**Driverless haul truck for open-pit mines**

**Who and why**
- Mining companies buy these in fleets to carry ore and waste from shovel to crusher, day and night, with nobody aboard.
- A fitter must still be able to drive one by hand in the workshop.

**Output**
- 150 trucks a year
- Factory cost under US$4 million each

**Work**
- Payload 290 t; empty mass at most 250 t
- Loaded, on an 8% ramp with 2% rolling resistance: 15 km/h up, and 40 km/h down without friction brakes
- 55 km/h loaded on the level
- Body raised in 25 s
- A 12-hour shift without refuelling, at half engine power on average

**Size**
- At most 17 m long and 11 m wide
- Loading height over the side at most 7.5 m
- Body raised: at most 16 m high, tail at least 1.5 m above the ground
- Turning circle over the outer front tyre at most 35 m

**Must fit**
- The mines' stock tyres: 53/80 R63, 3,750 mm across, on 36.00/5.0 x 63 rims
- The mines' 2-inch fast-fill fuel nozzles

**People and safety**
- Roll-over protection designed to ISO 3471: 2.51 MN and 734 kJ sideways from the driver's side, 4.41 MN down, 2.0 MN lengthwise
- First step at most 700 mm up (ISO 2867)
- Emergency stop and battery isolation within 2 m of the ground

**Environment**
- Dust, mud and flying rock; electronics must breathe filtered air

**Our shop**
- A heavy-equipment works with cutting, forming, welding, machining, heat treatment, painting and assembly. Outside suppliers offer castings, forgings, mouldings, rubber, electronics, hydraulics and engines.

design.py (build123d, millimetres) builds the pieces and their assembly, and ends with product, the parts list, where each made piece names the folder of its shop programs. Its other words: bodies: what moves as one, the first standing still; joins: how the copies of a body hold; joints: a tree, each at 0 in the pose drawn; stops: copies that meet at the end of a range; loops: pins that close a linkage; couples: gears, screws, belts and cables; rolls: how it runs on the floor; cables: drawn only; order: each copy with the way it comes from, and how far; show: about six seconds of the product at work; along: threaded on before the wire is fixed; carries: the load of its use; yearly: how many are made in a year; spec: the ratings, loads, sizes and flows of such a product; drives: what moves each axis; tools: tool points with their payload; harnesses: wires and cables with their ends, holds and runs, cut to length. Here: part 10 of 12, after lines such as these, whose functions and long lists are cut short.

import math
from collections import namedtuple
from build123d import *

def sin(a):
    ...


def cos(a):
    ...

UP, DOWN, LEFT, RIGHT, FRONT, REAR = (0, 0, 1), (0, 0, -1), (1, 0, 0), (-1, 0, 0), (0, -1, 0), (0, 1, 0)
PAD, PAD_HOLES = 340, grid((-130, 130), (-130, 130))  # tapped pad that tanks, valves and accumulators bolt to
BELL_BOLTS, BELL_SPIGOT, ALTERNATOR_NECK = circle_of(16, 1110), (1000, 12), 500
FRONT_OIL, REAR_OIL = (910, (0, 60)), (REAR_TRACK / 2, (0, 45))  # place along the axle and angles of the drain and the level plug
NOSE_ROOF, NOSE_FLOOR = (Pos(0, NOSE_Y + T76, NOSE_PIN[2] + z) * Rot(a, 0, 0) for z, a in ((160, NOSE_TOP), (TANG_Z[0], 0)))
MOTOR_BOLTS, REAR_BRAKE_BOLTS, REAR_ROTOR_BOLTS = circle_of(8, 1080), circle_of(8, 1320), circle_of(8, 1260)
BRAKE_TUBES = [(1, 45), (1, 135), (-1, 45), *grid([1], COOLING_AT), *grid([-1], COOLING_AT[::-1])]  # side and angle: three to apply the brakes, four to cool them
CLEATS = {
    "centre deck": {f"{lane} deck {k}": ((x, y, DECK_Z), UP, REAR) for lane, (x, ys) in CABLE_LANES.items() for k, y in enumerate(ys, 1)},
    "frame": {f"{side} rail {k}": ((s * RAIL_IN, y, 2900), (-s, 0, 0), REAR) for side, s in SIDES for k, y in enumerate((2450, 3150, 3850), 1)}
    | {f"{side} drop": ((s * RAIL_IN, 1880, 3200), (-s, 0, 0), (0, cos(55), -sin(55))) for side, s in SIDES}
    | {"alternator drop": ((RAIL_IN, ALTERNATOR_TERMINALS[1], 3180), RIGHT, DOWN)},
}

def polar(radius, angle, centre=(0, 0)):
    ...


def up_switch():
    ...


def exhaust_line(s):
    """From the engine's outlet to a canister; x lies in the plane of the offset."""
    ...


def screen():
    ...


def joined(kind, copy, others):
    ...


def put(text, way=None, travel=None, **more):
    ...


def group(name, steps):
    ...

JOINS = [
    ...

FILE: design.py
    *joined("weld", "Cabinet door-3", "Door hinge leaf-11..13"),
    *joined("weld", "Stanchion-28", "Post plate-3, Stair knee rail-1"),
    *joined("weld", "Stanchion-29", "Post plate-4, Stair knee rail-1"),
    *joined("weld", "Stanchion-30", "Post plate-5, Stair knee rail-1"),
    *joined("weld", "End handrail-4", "Stair knee rail-1, Stair handrail-1"),
    *joined("weld", "Stair handrail-1", "Stair post-1..3"),
    *joined("weld", "Landing fascia-2", "Landing plate-1"),
    *joined("weld", "Mast bracket-1", "Post plate-1"),
    *joined("weld", "Rail foot plate-1", "Toe board-1"),
    *joined("weld", "Mast bracket-2", "Post plate-2"),
    *joined("weld", "Rail foot plate-2", "Toe board-2"),
    *joined("weld", "Lifting eye-12", "Side deck beam-1"),
    *joined("weld", "Lifting eye-13", "Side deck beam-4"),
    *joined("weld", "Grille post-1", "Grab rail bracket-1, Grab rail bracket-3"),
    *joined("weld", "Grille post-2", "Grab rail bracket-2, Grab rail bracket-4"),
    *joined("weld", "Left mirror frame-1", "Aerial seat-1, Aerial seat-3"),
    *joined("weld", "Right mirror frame-1", "Aerial seat-2"),
    *joined("weld", "Fire extinguisher-1", "Side deck plate-1"),
    *joined("weld", "Fire valve-1", "Upright front-2"),
    *joined("weld", "Tie bridge-99", "Platform-1"),
    *joined("weld", "Tie bridge-100", "Belly web-1"),
    *joined("weld", "Tie bridge-101", "Rear rail web-1"),
    *joined("weld", "Tie bridge-102", "Belly web-2"),
    *joined("weld", "Tie bridge-103", "Rear rail web-2"),
    *joined("weld", "Tie bridge-104", "Collar face-4"),
    *joined("weld", "Tie bridge-105", "Collar face-4"),
    *joined("weld", "Tie bridge-106", "Collar face-3"),
    *joined("weld", "Tie bridge-107", "Collar face-3"),
    *joined("weld", "Tie bridge-108", "Collar face-1"),
    *joined("weld", "Tie bridge-109", "Engine bay web-3"),
    *joined("weld", "Tie bridge-110", "Engine bay web-3"),
    *joined("weld", "Tie bridge-111", "Middle bottom flange-1"),
    *joined("weld", "Tie bridge-112", "Axle shell-1"),
    *joined("weld", "Tie bridge-113", "Axle shell-1"),
    *joined("weld", "Tie bridge-114", "Axle shell-1"),
    *joined("weld", "Tie bridge-115", "Axle shell-1"),
    *joined("weld", "Hood mesh-4", "Small hood frame-2"),
    *joined("weld", "Large hood frame-2", "Hood mesh-5..6"),
    *joined("weld", "Deck web-7", "Deck stringer-6, Centre deck plate-2, Centre deck foot-1, Deck web-13"),
    *joined("weld", "Deck web-13", "Deck stringer-5, Centre deck plate-2, Centre deck foot-1"),
    *joined("weld", "Deck web-8", "Deck stringer-6, Rear deck plate-1, Centre deck foot-2, Deck web-14"),
    *joined("weld", "Deck web-14", "Deck stringer-5, Rear deck plate-1, Centre deck foot-2"),
    *joined("weld", "Deck web-9", "Deck stringer-6, Centre deck plate-1, Deck web-15"),
    *joined("weld", "Deck web-15", "Deck stringer-5, Centre deck plate-1"),
    *joined("weld", "Deck web-10", "Deck stringer-6, Centre deck plate-2, Deck web-16"),
    *joined("weld", "Deck web-16", "Deck stringer-5, Centre deck plate-2"),
    *joined("weld", "Deck web-11", "Deck stringer-6, Rear deck plate-1, Deck web-17"),
    *joined("weld", "Deck web-17", "Deck stringer-5, Rear deck plate-1"),
    *joined("weld", "Deck web-12", "Deck stringer-6, Rear deck plate-1, Deck web-18"),
    *joined("weld", "Deck web-18", "Deck stringer-5, Rear deck plate-1"),
    *joined("weld", "Deck web-19", "Deck stringer-1, Deck stringer-3, Side deck plate-3, Side deck foot-3"),
    *joined("weld", "Floor rib-15", "Bilge plate-1, Floor plate-1, Floor plate-7, Sill web-4"),
    *joined("weld", "Sill diaphragm-15", "Floor plate-1, Sill web-2, Sill web-4"),
    *joined("weld", "Floor rib-16", "Bilge plate-2, Floor plate-4, Floor plate-10, Sill web-3"),
    *joined("weld", "Sill diaphragm-16", "Floor plate-4, Sill web-1, Sill web-3"),
    *joined("weld", "Keel rib-8", "Floor plate-1, Floor plate-4, Sill web-1..2"),
    *joined("weld", "Floor rib-17", "Bilge plate-1, Floor plate-1, Floor plate-7, Sill web-4"),
    *joined("weld", "Sill diaphragm-17", "Floor plate-1, Sill web-2, Sill web-4"),
    *joined("weld", "Floor rib-18", "Bilge plate-2, Floor plate-4, Floor plate-10, Sill web-3"),
    *joined("weld", "Sill diaphragm-18", "Floor plate-4, Sill web-1, Sill web-3"),
    *joined("weld", "Keel rib-9", "Floor plate-1, Floor plate-4, Sill web-1..2"),
    *joined("weld", "Floor rib-19", "Bilge plate-3, Floor plate-2, Floor plate-8, Sill web-4"),
    *joined("weld", "Sill diaphragm-19", "Floor plate-2, Sill web-2, Sill web-4"),
    *joined("weld", "Floor rib-20", "Bilge plate-4, Floor plate-5, Floor plate-11, Sill web-3"),
    *joined("weld", "Sill diaphragm-20", "Floor plate-5, Sill web-1, Sill web-3"),
    *joined("weld", "Keel rib-10", "Floor plate-2, Floor plate-5, Sill web-1..2"),
    *joined("weld", "Floor rib-21", "Bilge plate-3, Floor plate-2, Floor plate-8, Sill web-4"),
    *joined("weld", "Sill diaphragm-21", "Floor plate-2, Sill web-2, Sill web-4"),
    *joined("weld", "Floor rib-22", "Bilge plate-4, Floor plate-5, Floor plate-11, Sill web-3"),
    *joined("weld", "Sill diaphragm-22", "Floor plate-5, Sill web-1, Sill web-3"),
    *joined("weld", "Keel rib-11", "Floor plate-2, Floor plate-5, Sill web-1..2"),
    *joined("weld", "Top rail-3", "Outer wall plate-2"),
    *joined("weld", "Top rail-4", "Outer wall plate-1"),
    *joined("linked", "Bolt M36x130-117", "Lifting eye-10"),
    *joined("linked", "Bolt M36x130-118", "Lifting eye-11"),
    *joined("press", "Dowel-65", "Axle end ring-1"),
    *joined("press", "Dowel-66", "Axle end ring-1"),
    *joined("press", "Dowel-67", "Axle end ring-1"),
    *joined("press", "Dowel-68", "Axle end ring-1"),
    *joined("press", "Dowel-69", "Axle end ring-1"),
    *joined("press", "Dowel-70", "Axle end ring-1"),
    *joined("press", "Dowel-71", "Axle end ring-1"),
    *joined("press", "Dowel-72", "Axle end ring-1"),
    *joined("press", "Dowel-73", "Axle end ring-2"),
    *joined("press", "Dowel-74", "Axle end ring-2"),
    *joined("press", "Dowel-75", "Axle end ring-2"),
    *joined("press", "Dowel-76", "Axle end ring-2"),
    *joined("press", "Dowel-77", "Axle end ring-2"),
    *joined("press", "Dowel-78", "Axle end ring-2"),
    *joined("press", "Dowel-79", "Axle end ring-2"),
    *joined("press", "Dowel-80", "Axle end ring-2"),
    *joined("weld", "Toe board-4", "Grille header-1, Toe board-3"),
    *joined("glue", "Gland plate-1", "Controller box-1"),
    *joined("weld", "Deck post-2", "Tie bridge-116..117"),
    *joined("weld", "Wheel frame-1", "Tie bridge-146..147, Tie bridge-149..150"),
    *joined("weld", "Wheel frame-2", "Tie bridge-148, Tie bridge-151..152"),
    *joined("crimp", "Rear brake housing-1", "Brake tube-1..2, Brake tube-4..5"),
    *joined("crimp", "Rear brake housing-2", "Brake tube-3, Brake tube-6..7"),
    *joined("weld", "Knuckle foot-1", "Steering arm plate-3"),
    *joined("weld", "Knuckle foot-2", "Steering arm plate-4"),
    *joined("weld", "Deck web-20", "Deck stringer-1, Deck stringer-3, Side deck foot-1"),
    *joined("weld", "Deck web-21", "Deck stringer-2, Deck stringer-4, Side deck foot-2"),
    *joined("weld", "Deck web-22", "Deck stringer-1, Deck stringer-3, Side deck foot-3"),
    *joined("weld", "Deck web-23", "Deck stringer-2, Deck stringer-4, Side deck foot-4"),
    *joined("weld", "Deck web-24", "Deck stringer-1, Deck stringer-3, Side deck foot-5"),
    *joined("weld", "Deck web-25", "Deck stringer-2, Deck stringer-4, Side deck foot-6"),
    *joined("weld", "Belly web-4", "Tank flange-7..10"),
    *joined("weld", "Belly web-3", "Tank flange-11..12"),
    *joined("weld", "Tank arm-1", "Tank flange-1, Tank flange-7"),
    *joined("weld", "Tank arm-2", "Tank flange-2, Tank flange-8"),
    *joined("weld", "Tank arm-3", "Tank flange-3, Tank flange-9"),
    *joined("weld", "Tank arm-4", "Tank flange-4, Tank flange-10"),
    *joined("weld", "Tank arm-5", "Tank flange-5, Tank flange-11"),
    *joined("weld", "Tank arm-6", "Tank flange-6, Tank flange-12"),
    *joined("weld", "Belly web-2", "Rail diaphragm-7..12"),
    *joined("weld", "Belly web-1", "Rail diaphragm-13..15"),
    *joined("weld", "Belly web-4", "Rail diaphragm-7..12"),
    *joined("weld", "Belly web-3", "Rail diaphragm-13..15"),
    *joined("weld", "Rear top flange-2", "Rail diaphragm-8, Rail diaphragm-11"),
    *joined("weld", "Rear top flange-1", "Rail diaphragm-14"),
    *joined("weld", "Rear bottom flange-2", "Rail diaphragm-10"),
    *joined("weld", "Middle bottom flange-2", "Rail diaphragm-7"),
    *joined("weld", "Middle bottom flange-1", "Rail diaphragm-13"),
    *joined("weld", "Rail diaphragm-8", "Rail diaphragm-9"),
    *joined("weld", "Rail diaphragm-11", "Rail diaphragm-12"),
    *joined("weld", "Rail diaphragm-14", "Rail diaphragm-15"),
    *joined("weld", "Fuel tank shell-1", "Fuel tank baffle-1..3, Tapped boss-5"),
    *joined("weld", "Fuel tank shell-2", "Fuel tank baffle-1..3, Tapped boss-6"),
    *joined("weld", "Fuel receiver-1", "Fuel tank end-2"),
    *joined("weld", "Mounting pad-8", "Fuel tank end-1"),
    *joined("weld", "Keel rib-12", "Floor plate-2, Floor plate-5, Sill web-1..2"),
    *joined("weld", "Floor rib-23", "Bilge plate-3, Floor plate-2, Floor plate-8, Sill web-4"),
    *joined("weld", "Floor rib-24", "Bilge plate-4, Floor plate-5, Floor plate-11, Sill web-3"),
    *joined("weld", "Sill diaphragm-23", "Floor plate-2, Sill web-2, Sill web-4"),
    *joined("weld", "Sill diaphragm-24", "Floor plate-5, Sill web-1, Sill web-3"),
    *joined("weld", "Keel rib-13", "Floor plate-2, Floor plate-5, Tail sill-1..2"),
    *joined("weld", "Floor rib-25", "Bilge plate-3, Floor plate-2, Floor plate-8, Tail sill-4"),
    *joined("weld", "Floor rib-26", "Bilge plate-4, Floor plate-5, Floor plate-11, Tail sill-3"),
    *joined("weld", "Sill diaphragm-25", "Floor plate-2, Tail sill-2, Tail sill-4"),
    *joined("weld", "Sill diaphragm-26", "Floor plate-5, Tail sill-1, Tail sill-3"),
    *joined("weld", "Keel rib-14", "Floor plate-3, Floor plate-6, Tail sill-1..2"),
    *joined("weld", "Floor rib-27", "Floor plate-3, Floor plate-9, Tail sill-4, Right tail bilge-1"),
    *joined("weld", "Floor rib-28", "Floor plate-6, Left tail bilge-1, Floor plate-12, Tail sill-3"),
    *joined("weld", "Sill diaphragm-27", "Floor plate-3, Tail sill-2, Tail sill-4"),
    *joined("weld", "Sill diaphragm-28", "Floor plate-6, Tail sill-1, Tail sill-3"),
    *joined("weld", "Keel rib-15", "Floor plate-3, Floor plate-6, Tail sill-1..2"),
    *joined("weld", "Floor rib-29", "Floor plate-3, Floor plate-9, Tail sill-4, Right tail bilge-1"),
    *joined("weld", "Floor rib-30", "Floor plate-6, Left tail bilge-1, Floor plate-12, Tail sill-3"),
    *joined("weld", "Sill diaphragm-29", "Floor plate-3, Tail sill-2, Tail sill-4"),
    *joined("weld", "Sill diaphragm-30", "Floor plate-6, Tail sill-1, Tail sill-3"),
    *joined("weld", "Keel rib-16", "Floor plate-3, Floor plate-6, Tail sill-1..2"),
    *joined("weld", "Floor rib-31", "Floor plate-3, Floor plate-9, Tail sill-4, Right tail bilge-1"),
    *joined("weld", "Floor rib-32", "Floor plate-6, Left tail bilge-1, Floor plate-12, Tail sill-3"),
    *joined("weld", "Sill diaphragm-31", "Floor plate-3, Tail sill-2, Tail sill-4"),
    *joined("weld", "Sill diaphragm-32", "Floor plate-6, Tail sill-1, Tail sill-3"),
    *joined("clamp", "Exhaust lagging-1", "Exhaust pipe-1"),
    *joined("clamp", "Exhaust lagging-2", "Exhaust pipe-2"),
    *joined("glue", "Gland plate-2", "Nose top-1"),
    *joined("weld", "Engine bay web-1", "Cable cleat-7, Cable cleat-9"),
    *joined("weld", "Engine bay web-2", "Cable cleat-8, Tie bridge-121..122"),
    *joined("weld", "Upright front-2", "Tie bridge-118"),
    *joined("weld", "Upright back-2", "Tie bridge-119..120"),
    *joined("weld", "Centre deck foot-1", "Tie bridge-123"),
    *joined("weld", "Fire nozzle-4", "Belly web-2"),
    *joined("weld", "Fire nozzle-1", "Deck web-9, Deck web-15"),
    *joined("weld", "Fire nozzle-2", "Deck web-10, Deck web-16"),
    *joined("weld", "Fire nozzle-3", "Deck web-11, Deck web-17"),
    *joined("weld", "Cabinet back-1", "Cabinet plenum-1, Deck web-26..27"),
    *joined("weld", "Cabinet plenum-1", "Deck web-26..27"),
    *joined("weld", "Lifting eye-14", "Canopy plate-4"),
    *joined("weld", "Lifting eye-15", "Canopy plate-5"),
    *joined("weld", "Aerial seat-6", "Long knee rail-6"),
    *joined("press", "Nose race-1", "Nose eye-1"),
    *joined("weld", "Eave gusset-5", "Rock wing-1"),
    *joined("weld", "Eave gusset-6", "Rock wing-2"),
    *joined("weld", "Walkway edge-1", "Side deck plate-1, Side deck plate-3"),
    *joined("weld", "Walkway edge-2", "Side deck plate-3, Side deck plate-5"),
    *joined("weld", "Mirror tab-1", "Left mirror frame-1"),
    *joined("weld", "Step loop-1", "End handrail-1, Step stile-1"),
    *joined("weld", "Step loop-2", "End handrail-3, Step stile-2"),
    *joined("weld", "Cable guard-1", "Platform-1"),
    *joined("weld", "Belly web-1", "Tie bridge-124, Tie bridge-135"),
    *joined("weld", "Rear rail web-1", "Tie bridge-125, Tie bridge-136..137"),
    *joined("weld", "Belly web-2", "Tie bridge-126"),
    *joined("weld", "Rear rail web-2", "Tie bridge-127"),
    *joined("weld", "Middle bottom flange-2", "Tie bridge-128, Tie bridge-142"),
    *joined("weld", "Platform-1", "Tie bridge-129"),
    *joined("weld", "Upright front-1", "Tie bridge-130"),
    *joined("weld", "Front rail web-1", "Tie bridge-131..132"),
    *joined("weld", "Engine bay web-1", "Tie bridge-133..134"),
    *joined("weld", "Tail web-1", "Tie bridge-138..139"),
    *joined("weld", "Middle bottom flange-1", "Tie bridge-141"),
    *joined("weld", "Steering cross plate-1", "Tie bridge-143"),
    *joined("weld", "Module bearer-2", "Tie bridge-144"),
    *joined("weld", "Tail cross tube-1", "Tie bridge-140, Tie bridge-145"),
]

ORDER = [
    put("Front rail web-1"),
    put("Front top flange-1", UP, 1550),
    put("Front rail web-3", UP, 1900),
    put("Front bottom flange-1", REAR, 3550),
    put("Engine bay web-1, Engine bay web-3", UP, 1600),
    put("Belly web-1, Belly web-3", UP, 2100),
    put("Rear rail web-1, Rear rail web-3", UP, 2300),
    put("Tail web-1, Tail web-3", UP, 850),
    put("Middle top flange-1", UP, 450),
    put("Middle bottom flange-1", REAR, 3850),
    put("Rear bottom flange-1", UP, 1850),
    put("Tail bottom flange-1", UP, 100),
    put("Rail diaphragm-1..2, Rail diaphragm-5..6", UP, 600),
    put("Rail diaphragm-13, Rail diaphragm-15", UP, 2300),
    put("Rail diaphragm-14", UP, 700),
    put("Rear top flange-1", UP, 600),
    put("Tail wrapper-1", UP, 1300),
    put("Bumper-1", UP, 300),
    put("Front rail web-2, Front rail web-4", UP, 500),
    put("Front top flange-2", UP, 1550),
    put("Front bottom flange-2", REAR, 3550),
    put("Engine bay web-2, Engine bay web-4", UP, 1600),
    put("Belly web-2, Belly web-4", UP, 2100),
    put("Rear rail web-2, Rear rail web-4", UP, 2300),
    put("Tail web-2, Tail web-4", UP, 850),
    put("Middle top flange-2", UP, 450),
    put("Middle bottom flange-2", REAR, 3850),
    put("Rear bottom flange-2", UP, 1850),
    put("Tail bottom flange-2", UP, 100),
    put("Rail diaphragm-3..4", UP, 600),
    put("Rail diaphragm-7, Rail diaphragm-9..10, Rail diaphragm-12", UP, 2300),
    put("Rail diaphragm-8, Rail diaphragm-11", UP, 700),
    put("Rear top flange-2", UP, 600),
    put("Tail wrapper-2", UP, 1300),
    put("Front cross tube-1", RIGHT, 3500),
    put("Middle cross tube-1", RIGHT, 2150),
    put("Tail cross tube-1", RIGHT, 2150),
    put("Front tube cap-1..2", UP, 550),
    put("Cross tube cap-1..4", UP, 650),
    put("Pivot boss-1", LEFT, 350),
    put("Pivot boss-2", RIGHT, 350),
    put("Collar face-1", LEFT, 1100),
    put("Collar face-2", RIGHT, 1100),
    put("Collar face-3", LEFT, 1100),
    put("Collar face-4", RIGHT, 1100),
    put("Collar inner skin-1", UP, 550),
    put("Collar inner skin-2", RIGHT, 2050),
    put("Collar crown skin-1", UP, 500),
    put("Collar keel skin-1", DOWN, 850),
    put("Tower shelf-1..4", UP, 100),
    put("Tower apron-1", LEFT, 450),
    put("Tower apron-2", RIGHT, 450),
    put("Strut seat-1..2", UP, 1000),
    put("Outrigger web-1..4", UP, 750),
    put("Outrigger cap-1..2", UP, 50),
    put("Upright front-1..2", UP, 100),
    put("Upright back-1..2", UP, 100),
    put("Upright inner edge-1..2", UP, 2300),
    put("Upright saddle-1..2", UP, 400),
    put("Upright outer edge-1..2", UP, 2300),
    put("Plenum floor-1..2", UP, 50),
    put("Upright cap-1..2", UP, 50),
    put("Nose lug-1..2", DOWN, 250),
    put("Gusset-3..6", DOWN, 450),
    put("Hoist bracket-1", LEFT, 50),
    put("Hoist bracket-2", RIGHT, 50),
    put("Medium lug-1", LEFT, 100),
    put("Medium lug-2", REAR, 350),
    put("Medium lug-3", RIGHT, 100),
    put("Medium lug-4", REAR, 350),
    put("Medium lug-5..10", UP, 350),
    put("Steering cross plate-1", UP, 950),
    put("Small lug-1..4", UP, 100),
    put("Weld tab-23..25, Weld tab-37..39", DOWN, 400),
    put("Weld tab-29..30", UP, 400),
    put("Module bearer-1..2", UP, 150),
    put("Subframe stool-1..2", FRONT, 450),
    put("Subframe stool-3..4", REAR, 450),
    put("Canister bearer-1..2", UP, 100),
    put("Radiator shelf-1..2", UP, 100),
    put("Gusset-1..2", DOWN, 400),
    put("Radiator stay-1..2", FRONT, 400),
    put("Tank flange-7..10", RIGHT, 50),
    put("Tank flange-11..12", LEFT, 50),
    put("Tank arm-1..4", RIGHT, 50),
    put("Tank arm-5..6", LEFT, 50),
    put("Tank flange-1..4", RIGHT, 50),
    put("Tank flange-5..6", LEFT, 50),
    put("Mounting pad-1", DOWN, 400),
    put("Mounting pad-2", UP, 400),
    put("Mounting pad-3", DOWN, 400),
    put("Mounting pad-4", UP, 400),
    put("Platform-1", UP, 100),
    put("Platform-2", UP, 100),
    put("Platform skirt-1", LEFT, 100),
    put("Platform skirt-2", RIGHT, 100),
    put("Bumper cap-1..2", UP, 300),
    put("Small lug-5", LEFT, 100),
    put("Small lug-6", RIGHT, 100),
    put("Battery box wall-1", UP, 450),
    put("Battery box wall-2", UP, 450),
    put("Weld tab-44..47", UP, 100),
    put("Weld tab-1..4", UP, 100),
    put("Sensor floor-1", UP, 100),
    put("Sensor cheek-1..2", UP, 300),
    put("Sensor front-1", UP, 300),
    put("Step stile-1..2", RIGHT, 150),
    put("Stanchion-1", RIGHT, 100),
    put("Stanchion-2..3", UP, 100),
    put("Fold front bracket-1", UP, 300),
    put("Fold rear bracket-1", UP, 300),
    put("End knee rail-1", UP, 100),
    put("End handrail-1..3", UP, 50),
    put("End knee rail-2..3", FRONT, 100),
    put("End knee rail-4", RIGHT, 100),
    put("Boarding rail-1", UP, 700),
    put("Tail lamp bar-1", UP, 300),
    put("Weld tab-42..43", UP, 50),
    put("Tie bridge-1..4", UP, 50),
    put("Tie bridge-5", RIGHT, 50),
    put("Tie bridge-6..17", UP, 50),
    put("Tie bridge-18", LEFT, 200),
    put("Tie bridge-19", RIGHT, 200),
    put("Tie bridge-20..21", REAR, 50),
    put("Tie bridge-22", RIGHT, 200),
    put("Tie bridge-23", LEFT, 200),
    put("Tie bridge-24", RIGHT, 200),
    put("Tie bridge-25..27", LEFT, 200),
    put("Tie bridge-28..30", RIGHT, 200),
    put("Tie bridge-31..34", UP, 200),
    put("Tie bridge-99..103, Tie bridge-109..110", UP, 50),
    put("Tie bridge-104..107, Tie bridge-111", DOWN, 200),
    put("Tie bridge-108", REAR, 50),
    put("Tie bridge-118", FRONT, 50),
    put("Tie bridge-119..120", REAR, 50),
    put("Tie bridge-121..122", LEFT, 50),
    put("Tie bridge-124..125, Tie bridge-131..139", RIGHT, 50),
    put("Tie bridge-126..127", LEFT, 50),
    put("Tie bridge-128, Tie bridge-140..142, Tie bridge-145", DOWN, 200),
    put("Tie bridge-129, Cable guard-1", UP, 50),
    put("Tie bridge-130, Step loop-1", FRONT, 100),
    put("Step loop-2", RIGHT, 300),
    put("Tie bridge-143..144", REAR, 50),
    put("Cable cleat-1", FRONT, 100),
    put("Cable cleat-2..3", UP, 150),
    put("Cable cleat-4", FRONT, 100),
    put("Cable cleat-5..6", UP, 150),
    put("Cable cleat-7..9", UP, 400),
    put("Earth boss-1..2", UP, 100),
    put("Earth boss-3", REAR, 100),
    *[step for n, side, low, high in ((1, "left", "7..12", "23..28"), (2, "right", "1..6", "17..22")) for step in (
        group(f"{side} subframe", [put(f"Subframe beam-{n}"), put(f"Cushion-{low}", DOWN, 150), put(f"Cushion-{high}", UP, 150)]),
        put(f"@{side} subframe", path=[[0, 0, 950], [0, -6500, 0]]))],
    put("Bolt M36x360-9..20", path=[[0, 0, 400], [0, -1200, 0], [0, 0, 2300]]),
    put("Engine-1, Fan-1", path=[[0, 0, 80], [0, -920, 0], [0, 0, 140], [0, -340, 0], [0, 0, 2900]]),
    put("Bolt M36x100-1..2", path=[[0, 0, 200], [0, -600, 0], [0, 0, 600]]),
    put("Bolt M36x100-3..4", path=[[0, 0, 200], [-50, 0, 0], [0, 0, 150], [0, -600, 0]]),
    put("Bolt M36x100-5..6", path=[[0, 0, 200], [0, -600, 0], [0, 0, 600]]),
    put("Bolt M36x100-7..8", path=[[0, 0, 200], [50, 0, 0], [0, 0, 150], [0, -600, 0]]),
    put("Alternator-1", path=[[0, 20, 0], [0, 0, 1300]]),

    *[put(f"Bolt M24x60-{k}", path=[[0, 100, 0], [x / 5, 0, 0], [0, 0, 1200 if z < 450 else -1200]]) for k, (x, z) in enumerate(BELL_BOLTS, 82)],
    put("Pump set-1", path=[[0, 0, 780], [0, 150, 0], [0, 0, 1300]]),
    put("Bolt M36x100-9..16", UP, 200),
    put("Fire nozzle-4", path=[[200, 0, 0], [0, 0, 1500]]),
    group("radiator", [
        put("Radiator-1"),
        put("Cushion-13..16", path=[[0, 0, -100], [0, 400, 0]]),
        put("Cushion-29..32", path=[[0, 0, 100], [0, 400, 0]]),
    ]),
    put("@radiator", path=[[0, -175, 0], [0, 0, 2600]]),
    put("Bolt M36x360-21", path=[[0, 0, 400], [-2500, 0, 0]]),
    put("Bolt M36x360-22", path=[[0, 0, 400], [2500, 0, 0]]),
    put("Bolt M36x360-23..24", UP, 800),
    put("Intake pipe-1", LEFT, 350),
    put("Intake pipe-2", RIGHT, 350),
    put("Intake pipe-3", (-0.387589, 0, 0.921832), 300),
    put("Intake pipe-4", (-0.387589, 0, -0.921832), 300),
    put("Accumulator-1", DOWN, 1400),
    put("Accumulator-2", UP, 750),
    put("Valve block-1", DOWN, 500),
    put("Valve block-2", UP, 400),
    *[put(f"Bolt M24x60-{k}", path=[[65, 0, 0], [0, math.copysign(55, y), 0], [700, 0, 0]]) for k, (y, _) in enumerate(2 * PAD_HOLES, 1)],
    put("Bolt M24x60-9..16", RIGHT, 150),
    put("Pivot bush-1", LEFT, 150),
    put("Pivot bush-2", RIGHT, 150),
    put("Pivot bush-3", LEFT, 150),
    put("Pivot bush-4", RIGHT, 150),
    group("rear axle", [
        put("Axle shell-1"),
        put("Axle shell-2", REAR, 300),
        put("Axle end ring-1..2", UP, 1750),
        put("Nose side-1", LEFT, 100),
        put("Nose side-2", RIGHT, 100),
        put("Tie bridge-93..94", UP, 1200),
        put("Nose top-1", UP, 800),
        put("Nose eye-1", DOWN, 1000),
        put("Nose bottom-1", path=[[0, 0, -30], [0, -2400, 0]]),
        put("Nose wing-1..2", UP, 100),
        put("Nose end plate-1..2", UP, 700),
        put("Strut foot lug-1", LEFT, 100),
        put("Strut foot lug-2", REAR, 500),
        put("Strut foot lug-3..4", RIGHT, 100),
        put("Link saddle-1..3", UP, 100),
        put("Tower shelf-5", UP, 50),
        put("Medium lug-11..12", UP, 50),
        put("Weld tab-26..28", REAR, 300),
        put("Hatch cheek-1..2", REAR, 100),
        put("Hatch sill-1", UP, 100),
        put("Hatch sill-2", REAR, 150),
        put("Hatch ring-1", UP, 800),
        put("Lifting eye-1", REAR, 200),
        put("Nose race-1, Nose ball-1", LEFT, 250),
        put("Nose retainer-1", LEFT, 250),
        put("Bolt M16x40-89..104", LEFT, 100),
        put("Dowel-65..72", LEFT, 100),
        group("left wheel drive", [
            put("Wheel frame-1"),
            put("Tie bridge-146..147, Tie bridge-149..150", UP, 100),
            put("Dowel-9..12", LEFT, 100),
            group("left rear hub", [
                put("Rear hub-1"),
                put("Rear bearing cup-1, Rear bearing cone-1", RIGHT, 250),
                put("Rear bearing cup-3, Rear bearing cone-3", LEFT, 200),
                put("Dowel-1..4", RIGHT, 100),
                put("Rear brake rotor-1, Rear brake housing-1", RIGHT, 100),
                put("Bolt M24x100-1..8", LEFT, 200),
            ]),
            put("@left rear hub", LEFT, 1350),
            *[put(f"Bolt M36x130-{k}", path=[[-200, 0, 0], [0, y, z]]) for k, (y, z) in enumerate(REAR_BRAKE_BOLTS, 1)],
            *[put(f"Brake tube-{k}", path=[[-19, 0, 0], [0, *polar(600, a)]]) for k, (s, a) in enumerate(BRAKE_TUBES, 1) if s > 0],
            *[put(f"Oil plug-{k}", (0, cos(a), sin(a)), 450) for k, a in enumerate(REAR_OIL[1], 5)],
            put("Rear bearing shim-1", LEFT, 50),
            put("Splined retainer-1", LEFT, 100),
            put("Dowel-17..24", LEFT, 150),
            put("Bolt M36x130-17..40", LEFT, 150),
            put("Motor stator-1, Motor rotor-1", RIGHT, 500),
            put("Parking brake housing-1, Parking brake discs-1", RIGHT, 150),
            put("Bolt M24x60-17..20", RIGHT, 150),
            put("Bolt M36x100-17..24", RIGHT, 200),
        ]),
        put("@left wheel drive", LEFT, 1000),
        put("Dowel-73..80", RIGHT, 100),
        group("right wheel drive", [
            put("Wheel frame-2"),
            put("Tie bridge-148, Tie bridge-151..152", UP, 100),
            put("Dowel-13..16", RIGHT, 100),
            group("right rear hub", [
                put("Rear hub-2"),
                put("Rear bearing cup-2, Rear bearing cone-2", LEFT, 250),
                put("Rear bearing cup-4, Rear bearing cone-4", RIGHT, 200),
                put("Dowel-5..8", LEFT, 100),
                put("Rear brake rotor-2, Rear brake housing-2", LEFT, 100),
                put("Bolt M24x100-9..16", RIGHT, 200),
            ]),
            put("@right rear hub", RIGHT, 1350),
            *[put(f"Bolt M36x130-{k}", path=[[200, 0, 0], [0, -y, z]]) for k, (y, z) in enumerate(REAR_BRAKE_BOLTS, 9)],
            *[put(f"Brake tube-{k}", path=[[19, 0, 0], [0, *polar(600, a)]]) for k, (s, a) in enumerate(BRAKE_TUBES, 1) if s < 0],
            put("Oil plug-9", path=[[60, 0, 0], [0, *polar(600, 135)]]),
            *[put(f"Oil plug-{k}", (0, -cos(a), sin(a)), 450) for k, a in enumerate(REAR_OIL[1], 7)],
            put("Rear bearing shim-2", RIGHT, 50),
            put("Splined retainer-2", RIGHT, 100),
            put("Dowel-25..32", RIGHT, 150),
            put("Bolt M36x130-41..64", RIGHT, 150),
            put("Motor stator-2, Motor rotor-2", LEFT, 500),
            put("Parking brake housing-2, Parking brake discs-2", LEFT, 150),
            put("Bolt M24x60-21..24", LEFT, 150),
            put("Bolt M36x100-25..32", LEFT, 200),
        ]),
        put("@right wheel drive", RIGHT, 1000),
        put("Bolt M36x180-61..108", LEFT, 200),
        put("Bolt M36x180-109..156", RIGHT, 200),
        put("Duct stub-1", UP, 400),
        put("Tie bridge-95..98, Tie bridge-112..115", UP, 100),
        put("Earth boss-4", UP, 100),
    ]),
    put("@rear axle", DOWN, 1900),
    put("Nose pin-1", path=[[340, 0, 0], [0, 0, -600]]),
    put("Grease nipple-17", path=[[50, 0, 0], [0, 0, -600]]),
    put("Pin cap-1", DOWN, 250),
    put("Bolt M24x60-25", path=[[-100, 0, 0], [0, 0, -600]]),
    group("swing link", [
        put("Swing link tube-1"),
        put("Swing link eye-1, Swing link ball-1", UP, 200),
        put("Swing link eye-2, Swing link ball-2", RIGHT, 50),
    ]),
    put("@swing link", UP, 550),
    put("Rear strut housing-1, Rear strut rod-1, Rear strut ball-1, Rear strut ball-3", REAR, 400),
    put("Rear strut housing-2, Rear strut rod-2, Rear strut ball-2, Rear strut ball-4", REAR, 400),
    put("Medium pin-1", path=[[-300, 0, 0], [0, 600, 0]]),
    put("Grease nipple-1", path=[[-50, 0, 0], [0, 600, 0]]),
    put("Medium pin-2", path=[[300, 0, 0], [0, 600, 0]]),
    put("Grease nipple-2", path=[[50, 0, 0], [0, 600, 0]]),
    put("Medium pin-3", path=[[0, 300, 0], [0, 0, 600]]),
    put("Grease nipple-3", path=[[0, 50, 0], [0, 0, 600]]),
    put("Pin cap-2..3", REAR, 200),
    put("Pin cap-4", UP, 200),
    put("Bolt M24x60-26", LEFT, 150),
    put("Bolt M24x60-27", RIGHT, 150),
    put("Bolt M24x60-28", path=[[0, -100, 0], [0, 0, 600]]),
    put("Medium pin-4", path=[[-300, 0, 0], [0, 600, 0]]),
    put("Grease nipple-4", path=[[-50, 0, 0], [0, 600, 0]]),
    put("Medium pin-5", path=[[300, 0, 0], [0, 600, 0]]),
    put("Grease nipple-5", path=[[50, 0, 0], [0, 600, 0]]),
    put("Medium pin-6", REAR, 300),
    put("Grease nipple-6", path=[[0, 50, 0], [0, 0, 600]]),
    put("Pin cap-5..6", REAR, 200),
    put("Pin cap-7", UP, 200),
    put("Bolt M24x60-29", LEFT, 150),
    put("Bolt M24x60-30", RIGHT, 150),
    put("Bolt M24x60-31", path=[[0, -100, 0], [0, 0, 600]]),
    group("left exhaust", [
        put("Exhaust canister-1"),
        put("Exhaust pipe-1", UP, 500),
        put("Tail pipe-1", REAR, 100),
        put("Tail pipe-3", REAR, 100),
        put("Exhaust lagging-1", tuple(-Plane(exhaust_line(1)).z_dir), 3600),
    ]),
    put("@left exhaust", path=[list(Plane(exhaust_line(1)).z_dir * 80), [0, 0, 900]]),
    group("right exhaust", [
        put("Exhaust canister-2"),
        put("Exhaust pipe-2", UP, 500),
        put("Tail pipe-2", REAR, 100),
        put("Tail pipe-4", REAR, 100),
        put("Exhaust lagging-2", tuple(-Plane(exhaust_line(-1)).z_dir), 3600),
    ]),
    put("@right exhaust", path=[list(Plane(exhaust_line(-1)).z_dir * 80), [0, 0, 900]]),
    put("Bolt M16x40-1..8", UP, 100),
    put("Front strut housing-1, Front strut rod-1", LEFT, 600),
    put("Front strut housing-2, Front strut rod-2", RIGHT, 600),
    put("Dowel-33..40", LEFT, 200),
    put("Dowel-41..48", RIGHT, 200),
    put("Bolt M36x130-65..78", LEFT, 200),
    put("Bolt M36x130-79..92", RIGHT, 200),
    group("left spindle", [
        put("Knuckle foot-1"),
        put("Knuckle-1", UP, 50),
        group("left steering arm", [
            put("Steering arm plate-1"),
            put("Steering arm sleeve-1, Steering arm sleeve-5", UP, 100),
            put("Knuckle foot-3", UP, 50),
            put("Steering arm plate-3", UP, 50),
            put("Steering arm sleeve-2, Steering arm sleeve-6", UP, 100),
            put("Weld tab-33, Weld tab-35", DOWN, 50),
        ]),
        put("@left steering arm", DOWN, 100),
        put("Taper sleeve-1", UP, 1000),
        put("Dowel-57..60", LEFT, 100),
        group("left front hub", [
            put("Front hub-1"),
            put("Front bearing cup-1, Front bearing cone-1", LEFT, 200),
            put("Front bearing cup-3, Front bearing cone-3", RIGHT, 150),
            put("Dowel-49..52", RIGHT, 100),
            put("Front brake rotor-1, Front brake housing-1", RIGHT, 100),
            put("Bolt M36x130-93", path=[[150, 0, 0], [0, 600, 0]]),
            put("Bolt M36x130-94..95", path=[[150, 0, 0], [0, 0, 600]]),
            put("Bolt M36x130-96..97", path=[[150, 0, 0], [0, -600, 0]]),
            put("Bolt M36x130-98", path=[[150, 0, 0], [0, 600, 0]]),
        ]),
        put("@left front hub", LEFT, 1000),
        put("Bolt M36x130-105..110", RIGHT, 200),
        put("Front bearing shim-1", LEFT, 150),
        put("Bearing retainer-1", LEFT, 100),
        put("Bolt M36x100-33..38", LEFT, 200),
        *[put(f"Oil plug-{k}", (0, cos(a), sin(a)), 450) for k, a in enumerate(FRONT_OIL[1], 1)],
        put("Hub gasket-1", LEFT, 50),
        put("Hub cap-1", LEFT, 50),
        put("Bolt M16x40-9..24", LEFT, 150),
    ]),
    put("@left spindle", DOWN, 1550),
    group("right spindle", [
        put("Knuckle foot-2"),
        put("Knuckle-2", UP, 50),
        group("right steering arm", [
            put("Steering arm plate-2"),
            put("Steering arm sleeve-3, Steering arm sleeve-7", UP, 100),
            put("Knuckle foot-4", UP, 50),
            put("Steering arm plate-4", UP, 50),
            put("Steering arm sleeve-4, Steering arm sleeve-8", UP, 100),
            put("Weld tab-34, Weld tab-36", DOWN, 50),
        ]),
        put("@right steering arm", DOWN, 100),
        put("Taper sleeve-2", UP, 1000),
        put("Dowel-61..64", RIGHT, 100),
        group("right front hub", [
            put("Front hub-2"),
            put("Front bearing cup-2, Front bearing cone-2", RIGHT, 200),
            put("Front bearing cup-4, Front bearing cone-4", LEFT, 150),
            put("Dowel-53..56", LEFT, 100),
            put("Front brake rotor-2, Front brake housing-2", LEFT, 100),
            put("Bolt M36x130-99", path=[[-150, 0, 0], [0, -600, 0]]),
            put("Bolt M36x130-100..101", path=[[-150, 0, 0], [0, 0, 600]]),
            put("Bolt M36x130-102..103", path=[[-150, 0, 0], [0, 600, 0]]),
            put("Bolt M36x130-104", path=[[-150, 0, 0], [0, -600, 0]]),
        ]),
        put("@right front hub", RIGHT, 1000),
        put("Bolt M36x130-111..116", LEFT, 200),
        put("Front bearing shim-2", RIGHT, 150),
        put("Bearing retainer-2", RIGHT, 100),
        put("Bolt M36x100-39..44", RIGHT, 200),
        *[put(f"Oil plug-{k}", (0, -cos(a), sin(a)), 450) for k, a in enumerate(FRONT_OIL[1], 3)],
        put("Hub gasket-2", RIGHT, 50),
        put("Hub cap-2", RIGHT, 50),
        put("Bolt M16x40-25..40", RIGHT, 150),
    ]),
    put("@right spindle", DOWN, 1550),
    put("Bolt M36x360-1..8", DOWN, 400),
    group("tie rod", [
        put("Tie rod bar-1"),
        put("Tie rod eye-1, Tie rod ball-1", UP, 150),
        put("Tie rod eye-2, Tie rod ball-2", UP, 150),
    ]),
    put("@tie rod", path=[[0, 250, 0], [-50, 0, 0], [0, 150, 0], [-600, 0, 0]]),
    put("Steering barrel-1, Steering rod-1, Steering ball-1, Steering ball-3", LEFT, 1950),
    put("Steering barrel-2, Steering rod-2, Steering ball-2, Steering ball-4", RIGHT, 1950),
    put("Small pin-1..4", DOWN, 250),
    put("Pin cap-8..11", UP, 50),
    put("Bolt M24x60-32..35", UP, 100),
    put("Small pin-5..6", DOWN, 250),
    put("Grease nipple-11..16", DOWN, 50),
    put("Pin cap-12", LEFT, 150),
    put("Pin cap-13", RIGHT, 150),
    put("Bolt M24x60-36", path=[[0, 0, 100], [600, 0, 0]]),
    put("Bolt M24x60-37", path=[[0, 0, 100], [-600, 0, 0]]),
    put("Left air cleaner-1", UP, 1200),
    put("Right air cleaner-1", UP, 1200),
    put("Bolt M16x40-41..52", FRONT, 100),
    put("Front mud flap-1", LEFT, 850),
    put("Front mud flap-2", RIGHT, 850),
    put("Front flap strip-1", LEFT, 800),
    put("Front flap strip-2", RIGHT, 800),
    put("Bolt M16x40-53..54", REAR, 100),
    put("Bolt M16x40-55", path=[[0, 100, 0], [600, 0, 0]]),
    put("Bolt M16x40-56..57", REAR, 100),
    put("Bolt M16x40-58", path=[[0, 100, 0], [-600, 0, 0]]),
    put("Flap weight-1..2", DOWN, 100),
    put("Bolt M12x30-70..75", path=[[0, 50, 0], [0, 0, -600]]),
    put("Bumper cover-1..2, Small bumper cover-1", FRONT, 50),
    put("Bolt M8x20-28..39", FRONT, 50),
    put("Battery liner-1", UP, 100),
    put("Battery-1..4", UP, 300),
    put("Battery clamp-1", UP, 100),
    put("Bolt M16x260-1..2", UP, 350),
    put("Isolator-1", UP, 50),
    put("Bolt M16x40-59..60", UP, 100),
    put("Battery lid-1", UP, 50),
    put("Sensor-1..5, Lidar head-1..2", UP, 300),
    put("Bolt M12x30-1..7", DOWN, 50),
    put("Scanner-1", UP, 550),
    put("Sensor visor-1", UP, 200),
    put("Bolt M12x30-8..11", UP, 100),
    put("Fire valve-1", RIGHT, 300),
    put("Fire suppression tank-1", path=[[0, 0, 1350], [0, -30, 0], [-600, 0, 0]]),
    put("Greaser-1", path=[[0, 0, 50], [600, 0, 0]]),
    put("Bolt M16x40-61..64", UP, 100),
    put("Bolt M16x40-65", path=[[0, 0, 100], [600, 0, 0]]),
    put("Bolt M16x40-66", path=[[0, 0, 100], [0, 50, 0], [600, 0, 0]]),
    put("Bolt M16x40-67", path=[[0, 0, 100], [0, -50, 0], [900, 0, 0]]),
    put("Bolt M16x40-68", path=[[0, 0, 100], [600, 0, 0]]),
    put("Injector bank-1..2", FRONT, 50),
    put("Bolt M16x40-69..70", UP, 100),
    group("grille", [
        put("Grille header-1"),
        put("Header cap-1..2", UP, 200),
        put("Grille post-1", LEFT, 150),
        put("Grille post-2", RIGHT, 150),
        put("Grille foot-1", LEFT, 250),
        put("Grille foot-2", RIGHT, 250),
        put("Grille bar-1..2", FRONT, 100),
        put("Lower grille-1", FRONT, 50),
        put("Lower grille-2", FRONT, 50),
        put("Upper grille-1", FRONT, 50),
        put("Upper grille-2", FRONT, 50),
        put("Upper lamp panel-1..2", FRONT, 50),
        put("Lower lamp panel-1..2", FRONT, 50),
        put("Toe board-3", UP, 50),
        put("Toe board-4", UP, 100),
        put("Long handrail-6", UP, 50),
        put("Long knee rail-6", FRONT, 100),
        put("Stanchion-22", REAR, 100),
        put("Stanchion-23", FRONT, 100),
        put("Stanchion-24", REAR, 100),
        put("Stanchion-25", FRONT, 100),
        put("Hood side-1", LEFT, 50),
        put("Hood side-2", RIGHT, 50),
        put("Ladder stile-1", LEFT, 50),
        put("Ladder stile-2", RIGHT, 50),
        put("Ladder stile-3..4", UP, 2200),
        put("Ladder rung-1..14", UP, 100),
        put("Grab rail-1", LEFT, 50),
        put("Grab rail-2", RIGHT, 50),
        put("Grab rail bracket-1..4", FRONT, 100),
        put("Landing bearer-1..2", UP, 150),
        put("Landing plate-1", UP, 50),
        put("Stair stringer-1", LEFT, 100),
        put("Landing fascia-1", RIGHT, 700),
        put("Stair tread-1..11", UP, 50),
        put("Stair stringer-2", LEFT, 2500),
        put("End handrail-4..5", UP, 50),
        put("End knee rail-5", FRONT, 100),
        put("End knee rail-6", RIGHT, 100),
        put("Stanchion-26..27", FRONT, 100),
        put("Landing fascia-2, Post plate-3..5", FRONT, 50),
        put("Bolt M12x30-58..69, Stanchion-28..30", FRONT, 50),
        put("Stair knee rail-1", FRONT, 100),
        put("Stair post-1..3", UP, 250),
        put("Stair handrail-1", FRONT, 100),
        put("Headlamp-1..3", FRONT, 100),
        put("Headlamp-4", path=[[0, -100, 0], [0, 0, 600]]),
        put("Headlamp-5..8", FRONT, 100),
        put("Turn lamp-1..2", FRONT, 100),
        put("Tie bridge-83", UP, 200),
        put("Tie bridge-84..85", REAR, 50),
        put("Tie bridge-86", UP, 200),
        put("Tie bridge-87..92", REAR, 50),
    ]),
    put("@grille", UP, 2400),
    put("Bolt M16x40-71", path=[[0, 0, 50], [0, 150, 0], [0, 0, -600]]),
    put("Bolt M16x40-72", path=[[0, 0, 50], [600, 0, 0]]),
    put("Bolt M16x40-73", path=[[0, 0, 50], [0, -300, 0], [-600, 0, 0]]),
    put("Bolt M16x40-74", path=[[0, 0, 50], [-150, 0, 0], [0, -600, 0]]),
    group("centre deck", [
        put("Deck stringer-5"),
        put("Centre deck beam-1", UP, 300),
        put("Deck stringer-6", UP, 300),
        put("Centre deck beam-2", UP, 300),
        put("Centre deck foot-1..2", UP, 100),
        put("Deck web-7..12", UP, 300),
        put("Deck web-13..18", UP, 300),
        put("Centre deck plate-1", UP, 50),
        put("Centre deck plate-2", UP, 50),
        put("Rear deck plate-1", UP, 50),
        put("Deck pad-11..26", UP, 50),
        put("Long handrail-5", UP, 50),
        put("Long knee rail-5", FRONT, 100),
        put("Stanchion-20", REAR, 100),
        put("Stanchion-21", FRONT, 100),
        put("Duct riser-1", DOWN, 50),
        put("Cooling duct-1", DOWN, 250),
        put("Tie bridge-49..66", UP, 50),
        put("Earth boss-7..8", UP, 50),
        put("Earth boss-9", DOWN, 50),
        put("Cable cleat-10..15", UP, 50),
        put("Tie bridge-123, Fire nozzle-1..3", DOWN, 50),
    ]),
    put("@centre deck", UP, 1600),
    group("left deck", [
        put("Deck stringer-1"),
        put("Side deck beam-1", UP, 300),
        put("Deck stringer-3", UP, 300),
        put("Side deck beam-2", UP, 300),
        put("Deck beam cap-1, Deck beam cap-3", UP, 300),
        put("Side deck foot-1, Side deck foot-3, Side deck foot-5", UP, 100),
        put("Deck web-1, Deck web-3, Deck web-5, Deck web-20, Deck web-22, Deck web-24", UP, 250),
        put("Deck web-19", UP, 250),
        put("Side deck plate-1", UP, 50),
        put("Side deck plate-3", UP, 50),
        put("Side deck plate-5", UP, 50),
        put("Cab seat bar-1..2, Deck pad-7..10", UP, 50),
        put("Toe board-1", UP, 50),
        put("Rail foot plate-1, Lifting eye-12", FRONT, 50),
        put("Bolt M12x30-76..77", FRONT, 50),
        put("Tie bridge-76", LEFT, 100),
        put("Walkway edge-1", LEFT, 100),
        put("Walkway edge-2", LEFT, 250),
        put("Long handrail-1..2", UP, 50),
        put("Long knee rail-1..2", LEFT, 100),
        put("Short handrail-1..2", UP, 50),
        put("Short knee rail-1", FRONT, 100),
        put("Short knee rail-2", REAR, 100),
        put("Stanchion-4..7", LEFT, 100),
        put("Stanchion-12", REAR, 100),
        put("Stanchion-13", FRONT, 100),
        put("Stanchion-14..15", REAR, 100),
        put("Gate loop-1", FRONT, 50),
        put("Mirror strut-1", UP, 50),
        put("Left mirror frame-1", FRONT, 100),
        put("Left mirror bar-1, Mirror tab-1", FRONT, 50),
        put("Aerial seat-1, Aerial seat-3", FRONT, 100),
        put("Mode lamp shelf-1", UP, 50),
        put("Mode lamp hood-1", UP, 50),
        put("Deck post-2", UP, 50),
        put("Tie bridge-116..117", REAR, 50),
        put("Aerial seat-5", UP, 50),
        put("Tie bridge-69..73, Tie bridge-81", UP, 200),
    ]),
    put("@left deck", UP, 1250),
    group("right deck", [
        put("Deck stringer-2"),
        put("Side deck beam-4", UP, 300),
        put("Deck stringer-4", UP, 300),
        put("Side deck beam-3", UP, 300),
        put("Deck beam cap-2, Deck beam cap-4", UP, 300),
        put("Side deck foot-2, Side deck foot-4, Side deck foot-6", UP, 100),
        put("Deck web-2, Deck web-4, Deck web-6, Deck web-21, Deck web-23, Deck web-25", UP, 250),
        put("Side deck plate-2", UP, 50),
        put("Side deck plate-4", UP, 50),
        put("Side deck plate-6", UP, 50),
        put("Deck pad-1..6", UP, 50),
        put("Toe board-2", UP, 50),
        put("Rail foot plate-2, Post plate-1..2, Lifting eye-13", FRONT, 50),
        put("Bolt M12x30-78..87", FRONT, 50),
        put("Long handrail-3..4", UP, 50),
        put("Long knee rail-3..4", RIGHT, 100),
        put("Short handrail-3..4", UP, 50),
        put("Short knee rail-3", FRONT, 100),
        put("Short knee rail-4", REAR, 100),
        put("Stanchion-8..11", RIGHT, 100),
        put("Stanchion-16", REAR, 100),
        put("Stanchion-17", FRONT, 100),
        put("Stanchion-18..19", REAR, 100),
        put("Gate loop-2", FRONT, 50),
        put("Deck post-1", UP, 50),
        put("Right mirror frame-1", UP, 750),
        put("Right mirror bar-1", FRONT, 50),
        put("Aerial seat-2", FRONT, 100),
        put("Mode lamp shelf-2", UP, 50),
        put("Mode lamp hood-2", UP, 50),
        put("Mast bracket-1..2", UP, 250),
        put("Mast-1", UP, 50),
        put("Mast collar-1..2", UP, 100),
        put("Mast brace-1", FRONT, 100),
        put("Mast stay-1", REAR, 450),
        put("Aerial seat-4", UP, 50),
        put("Tie bridge-67..68, Tie bridge-74..75, Tie bridge-77", UP, 50),
        put("Tie bridge-78", FRONT, 50),
        put("Tie bridge-79", RIGHT, 100),
        put("Tie bridge-80, Tie bridge-82", UP, 200),
    ]),
    put("@right deck", UP, 1250),
    put("Bolt M36x100-205..268", DOWN, 130),
    put("Mode lamp-1", path=[[0, 0, 40], [0, -300, 0]]),
    put("Mode lamp-2", path=[[0, 0, 40], [0, -300, 0]]),
    put("Mode lamp-3", path=[[0, 0, 40], [0, -300, 0]]),
    put("Mode lamp-4", path=[[0, 0, 40], [0, -300, 0]]),
    put("Mode lamp-5", path=[[0, 0, 40], [0, -300, 0]]),
    put("Mode lamp-6", path=[[0, 0, 40], [0, -300, 0]]),
    put("Marker lamp-1..2", FRONT, 50),
    put("Mirror-1..2", REAR, 50),
    put("Bolt M12x30-12..13", FRONT, 100),
    put("Satellite aerial-1", UP, 50),
    put("Whip aerial-1", UP, 50),
    put("Stub aerial-1, Fire extinguisher-1", UP, 50),
    put("Aerial seat-6", FRONT, 100),
    put("Corner camera-1..3", DOWN, 50),
    put("Stop button-1", path=[[0, 0, 150], [0, -600, 0]]),
    group("folding stair", [
        put("Folding stringer-1"),
        put("Stair tread-12", UP, 200),
        put("Folding stringer-2", UP, 350),
        put("Stair tread-13..16", UP, 200),
        put("Folding handrail-1..2", UP, 1250),
    ]),
    put("@folding stair", UP, 250),
    put("Stair actuator-1, Stair actuator shaft-1", path=[[0, 650, 0], [600, 0, 0]]),
    put("Bolt M12x30-14..15", path=[[0, 100, 0], [0, 0, 600]]),
    put("Bolt M12x30-16", path=[[0, 100, 0], [0, 0, -600]]),
    put("Bolt M12x30-17", path=[[0, 100, 0], [600, 0, 0]]),
    put("Tail lamp-1..4", REAR, 50),
    put("Body switch-1", path=[[0, 49.627, 6.093], [0, 0, 600]]),
    put("Body switch-2", path=[list(Plane(up_switch()).z_dir * 50), [0, 0, 600]]),
    put("Rear lidar-1", REAR, 50),
    group("grid box", [
        put("Grid floor-1"),
        put("Grid side-1..2", UP, 50),
        put("Grid stack-1..2", UP, 50),
        put("Bolt M12x30-36..39", UP, 100),
        put("Grid end-1..2", UP, 850),
        put("Weld tab-13..20", UP, 50),
        put("Grid roof-1", UP, 150),
        put("Bolt M12x30-50..57", UP, 50),
        put("Short handrail-5..6", UP, 50),
        put("Short knee rail-5", FRONT, 100),
        put("Short knee rail-6", REAR, 100),
        put("Stanchion-31..32", FRONT, 100),
        put("Stanchion-33..34", REAR, 100),
        put("Earth boss-6", FRONT, 100),
    ]),
    put("@grid box", UP, 50),
    group("cabinet", [
        put("Cabinet floor-1"),
        put("Cabinet side-1..2", UP, 50),
        put("Cabinet back-1", UP, 1600),
        put("Cabinet front-1", UP, 1600),
        put("Cabinet plenum-1", REAR, 50),
        put("Deck web-26..27", REAR, 250),
        put("Weld tab-5..12", UP, 50),
        put("Inverter-1..2", UP, 50),
        put("Rectifier-1", UP, 50),
        put("Bolt M12x30-24..29", UP, 100),
        put("Link busbar-1..2", UP, 50),
        put("Bolt M12x30-30..35", UP, 50),
        put("Cabinet roof-1", UP, 50),
        put("Bolt M12x30-42..49", UP, 50),
        put("Hood filter-1..3, Lifting eye-4..5", UP, 50),
        put("Small hood frame-1, Large hood frame-1", UP, 450),
        put("Hood mesh-1..2", UP, 450),
        put("Hood mesh-3", UP, 450),
        put("Small hood-1, Large hood-1", UP, 450),
        group("small hood panel", [put("Small hood frame-2"), put("Hood mesh-4", FRONT, 50), put("Weld tab-48..51", FRONT, 50)]),
        put("@small hood panel", path=[[0, 0, 12], [0, 300, 0]]),
        group("large hood panel", [put("Large hood frame-2"), put("Hood mesh-5", FRONT, 50), put("Hood mesh-6", FRONT, 50), put("Weld tab-52..55", FRONT, 50)]),
        put("@large hood panel", path=[[0, 0, 12], [0, 300, 0]]),
        put("Bolt M12x30-118..121", RIGHT, 50),
        put("Bolt M12x30-122..125", LEFT, 50),
        put("Controller box-1", RIGHT, 400),
        put("Controller back-1", RIGHT, 400),
        put("Weld tab-21..22", FRONT, 50),
        put("Cabinet door-1", RIGHT, 750),
        put("Cabinet door-2..3", LEFT, 750),
        *[put(f"Door hinge-{k}, Door hinge leaf-{k}", FRONT, 50) for k in range(5, 14)],
        put("Door latch-1..2", LEFT, 250),
        put("Bolt M8x20-7..18", FRONT, 50),
        put("Standoff-1..4", FRONT, 100),
        put("Stop board-1", FRONT, 50),
        put("Board screw-1..4", FRONT, 50),
        put("Autonomy computer-1", FRONT, 150),
        put("Bolt M8x20-19..20", FRONT, 100),
        put("Power module-1", FRONT, 200),
        put("Bolt M8x20-21..22", path=[[-100, 0, 0], [0, -600, 0]]),
        put("Tie bridge-39..44", RIGHT, 50),
        put("Tie bridge-45..48", UP, 50),
        put("Earth boss-5", UP, 50),
    ]),
    put("@cabinet", UP, 50),
    put("Cable grommet-16..17", tuple(Plane(NOSE_ROOF).z_dir), 100),
    *[put(copy, path=[list(Vector(up) * 160), [0, 2200 - foot[1], 0], list(Vector(up) * -130), [0, 0, 3500]]) for k, (foot, up, _) in enumerate(CLEATS["frame"].values(), 1)
      for copy in (f"Cable grommet-{k}", f"Cleat cap-{k}", f"Bolt M12x30-{86 + 2 * k}..{87 + 2 * k}")],
    put("Cable grommet-10..15", UP, 150),
    put("Cleat cap-10..15", UP, 150),
    put("Bolt M12x30-106..117", UP, 150),
    put("Bolt M24x50-1..2", path=[[0, 0, 100], [0, -600, 0]]),
    put("Bolt M24x50-3..4", UP, 100),
    put("Bolt M24x50-5..7", path=[[0, 0, 100], [-600, 0, 0]]),
    put("Bolt M24x50-8", path=[[0, 0, 100], [600, 0, 0]]),
    put("Bolt M24x50-9", path=[[0, 0, 100], [0, 50, 0], [600, 0, 0]]),
    put("Bolt M24x50-10", path=[[0, 0, 100], [600, 0, 0]]),
    group("cab", [
        put("Cab floor-1"),
        put("Cab post-1..4", UP, 50),
        put("Cab header-3..4", UP, 1700),
        put("Cab side beam-3..4", UP, 1700),
        put("Cab gusset-1..4", FRONT, 250),
        put("Cab cross sill-1..2", UP, 300),
        put("Cab side sill-1", RIGHT, 50),
        put("Cab side sill-2", LEFT, 50),
        put("Bolt ear-1..16", UP, 300),
        put("Seat-1..2", UP, 50),
        put("Console-1, Steering wheel-1", UP, 50),
        put("Bolt M12x30-18..21", UP, 100),
        put("Bolt M12x30-22", path=[[0, 0, 60], [-250, 0, 0], [0, 0, 1800]]),
        put("Bolt M12x30-23", path=[[0, 0, 60], [-250, 0, 0], [0, 0, 1800]]),
        put("Tie bridge-35..38", UP, 200),
        put("Cab header-1..2", UP, 300),
        put("Cab side beam-1..2", UP, 200),
        put("Cab side-1..2", UP, 50),
        put("Cab front-1", UP, 550),
        put("Windscreen frame-1", UP, 1000),
        put("Cab back-1", UP, 1450),
        put("Cab vent-1", UP, 550),
        put("Bolt M8x20-23..27, Bolt M8x20-1..6", FRONT, 50),
        put("Cab roof-1", UP, 50),
        put("Lifting eye-2..3", UP, 50),
        put("Cab visor-1", LEFT, 1700),
        put("Roof shield-1", UP, 50),
        put("Cab door seal-1", RIGHT, 50),
        group("right cab door", [
            put("Cab door-1"),
            put("Door handle case-1, Door handle-1", path=[[0, -52, 0], [-100, 0, 0]]),
        ]),
        put("@right cab door", path=[[0, -40, 0], [-200, 0, 0]]),
        put("Door hinge-1, Door hinge leaf-1", RIGHT, 50),
        put("Door hinge-2, Door hinge leaf-2", RIGHT, 50),
        put("Side glass-4", RIGHT, 50),
        put("Cab door seal-2", LEFT, 50),
        group("left cab door", [
            put("Cab door-2"),
            put("Door handle case-2, Door handle-2", path=[[0, -52, 0], [100, 0, 0]]),
        ]),
        put("@left cab door", path=[[0, -40, 0], [200, 0, 0]]),
        put("Door hinge-3, Door hinge leaf-3", LEFT, 50),
        put("Door hinge-4, Door hinge leaf-4", LEFT, 50),
        put("Side glass-5", LEFT, 50),
        *[put(f"Wiper motor-{n}, Wiper shaft-{n}", path=[list(Plane(screen()).z_dir * -15), list(Plane(screen()).y_dir * 300), [0, -500, 0]]) for n in (1, 2)],
        put("Bolt M8x20-40..43", tuple(Plane(screen()).z_dir), 50),
        put("Windscreen-1", LEFT, 1600),
        put("Windscreen seal-1", tuple(Plane(screen()).z_dir), 50),
        put("Side glass-1", RIGHT, 50),
        put("Side glass-2", LEFT, 50),
        put("Side glass-3", REAR, 50),
        put("Wiper-1..2", (0, -0.978148, 0.207912), 50),
        put("Red beacon-1", UP, 50),
        put("Amber beacon-1", UP, 50),
    ]),
    put("@cab", UP, 50),
    put("Blower-2", path=[[0, 1050, 0], [0, 0, 600]]),
    put("Blower-1", UP, 100),
    put("Transformer-1", UP, 50),
    put("Brake cabinet-1", UP, 50),
    put("Gland plate-2", tuple(Plane(NOSE_ROOF).z_dir), 50),
    put("Bolt M24x50-11..20, Bolt M24x50-22", UP, 1400),
    put("Bolt M24x50-21", path=[[0, 0, 100], [0, -90, 0], [0, 0, 1400]]),
    put("Bolt M24x50-23..26, Bolt M36x100-189..204", UP, 150),
    put("Gland plate-1", REAR, 150),
    put("Controller lid-1", RIGHT, 400),
    put("Bolt M12x30-40..41", FRONT, 50),
    put("Hatch door-1", REAR, 50),
    put("Bolt M16x40-75..82", REAR, 100),
    put("Rim-1, Tyre-1", LEFT, 1250),
    put("Rim-2, Tyre-2", RIGHT, 1250),
    put("Bolt M36x100-45..68", LEFT, 200),
    put("Bolt M36x100-69..92", RIGHT, 200),
    put("Rim-3, Tyre-3", LEFT, 1400),
    put("Rim-4, Tyre-4", RIGHT, 1400),
    put("Bolt M36x100-93..116", LEFT, 200),
    put("Bolt M36x100-117..140", RIGHT, 200),
    put("Reducer drum-1, Reducer ring gear-1, Reducer sun shaft-1", LEFT, 1800),
    put("Reducer drum-2, Reducer ring gear-2, Reducer sun shaft-2", RIGHT, 1800),
    put("Bolt M24x100-17..22", LEFT, 200),
    put("Bolt M24x100-23..28", RIGHT, 200),
    put("Rim adapter-1", LEFT, 150),
    put("Rim adapter-2", RIGHT, 150),
    put("Bolt M36x180-1..30", LEFT, 250),
    put("Bolt M36x180-31..60", RIGHT, 250),
    put("Rim-5, Tyre-5", LEFT, 1150),
    put("Rim-6, Tyre-6", RIGHT, 1150),
    put("Bolt M36x100-141..164", LEFT, 200),
    put("Bolt M36x100-165..188", RIGHT, 200),
    put("Hoist barrel-1, Hoist first stage-1, Hoist second stage-1, Hoist rod-1, Hoist ball-1, Hoist ball-3", UP, 300),
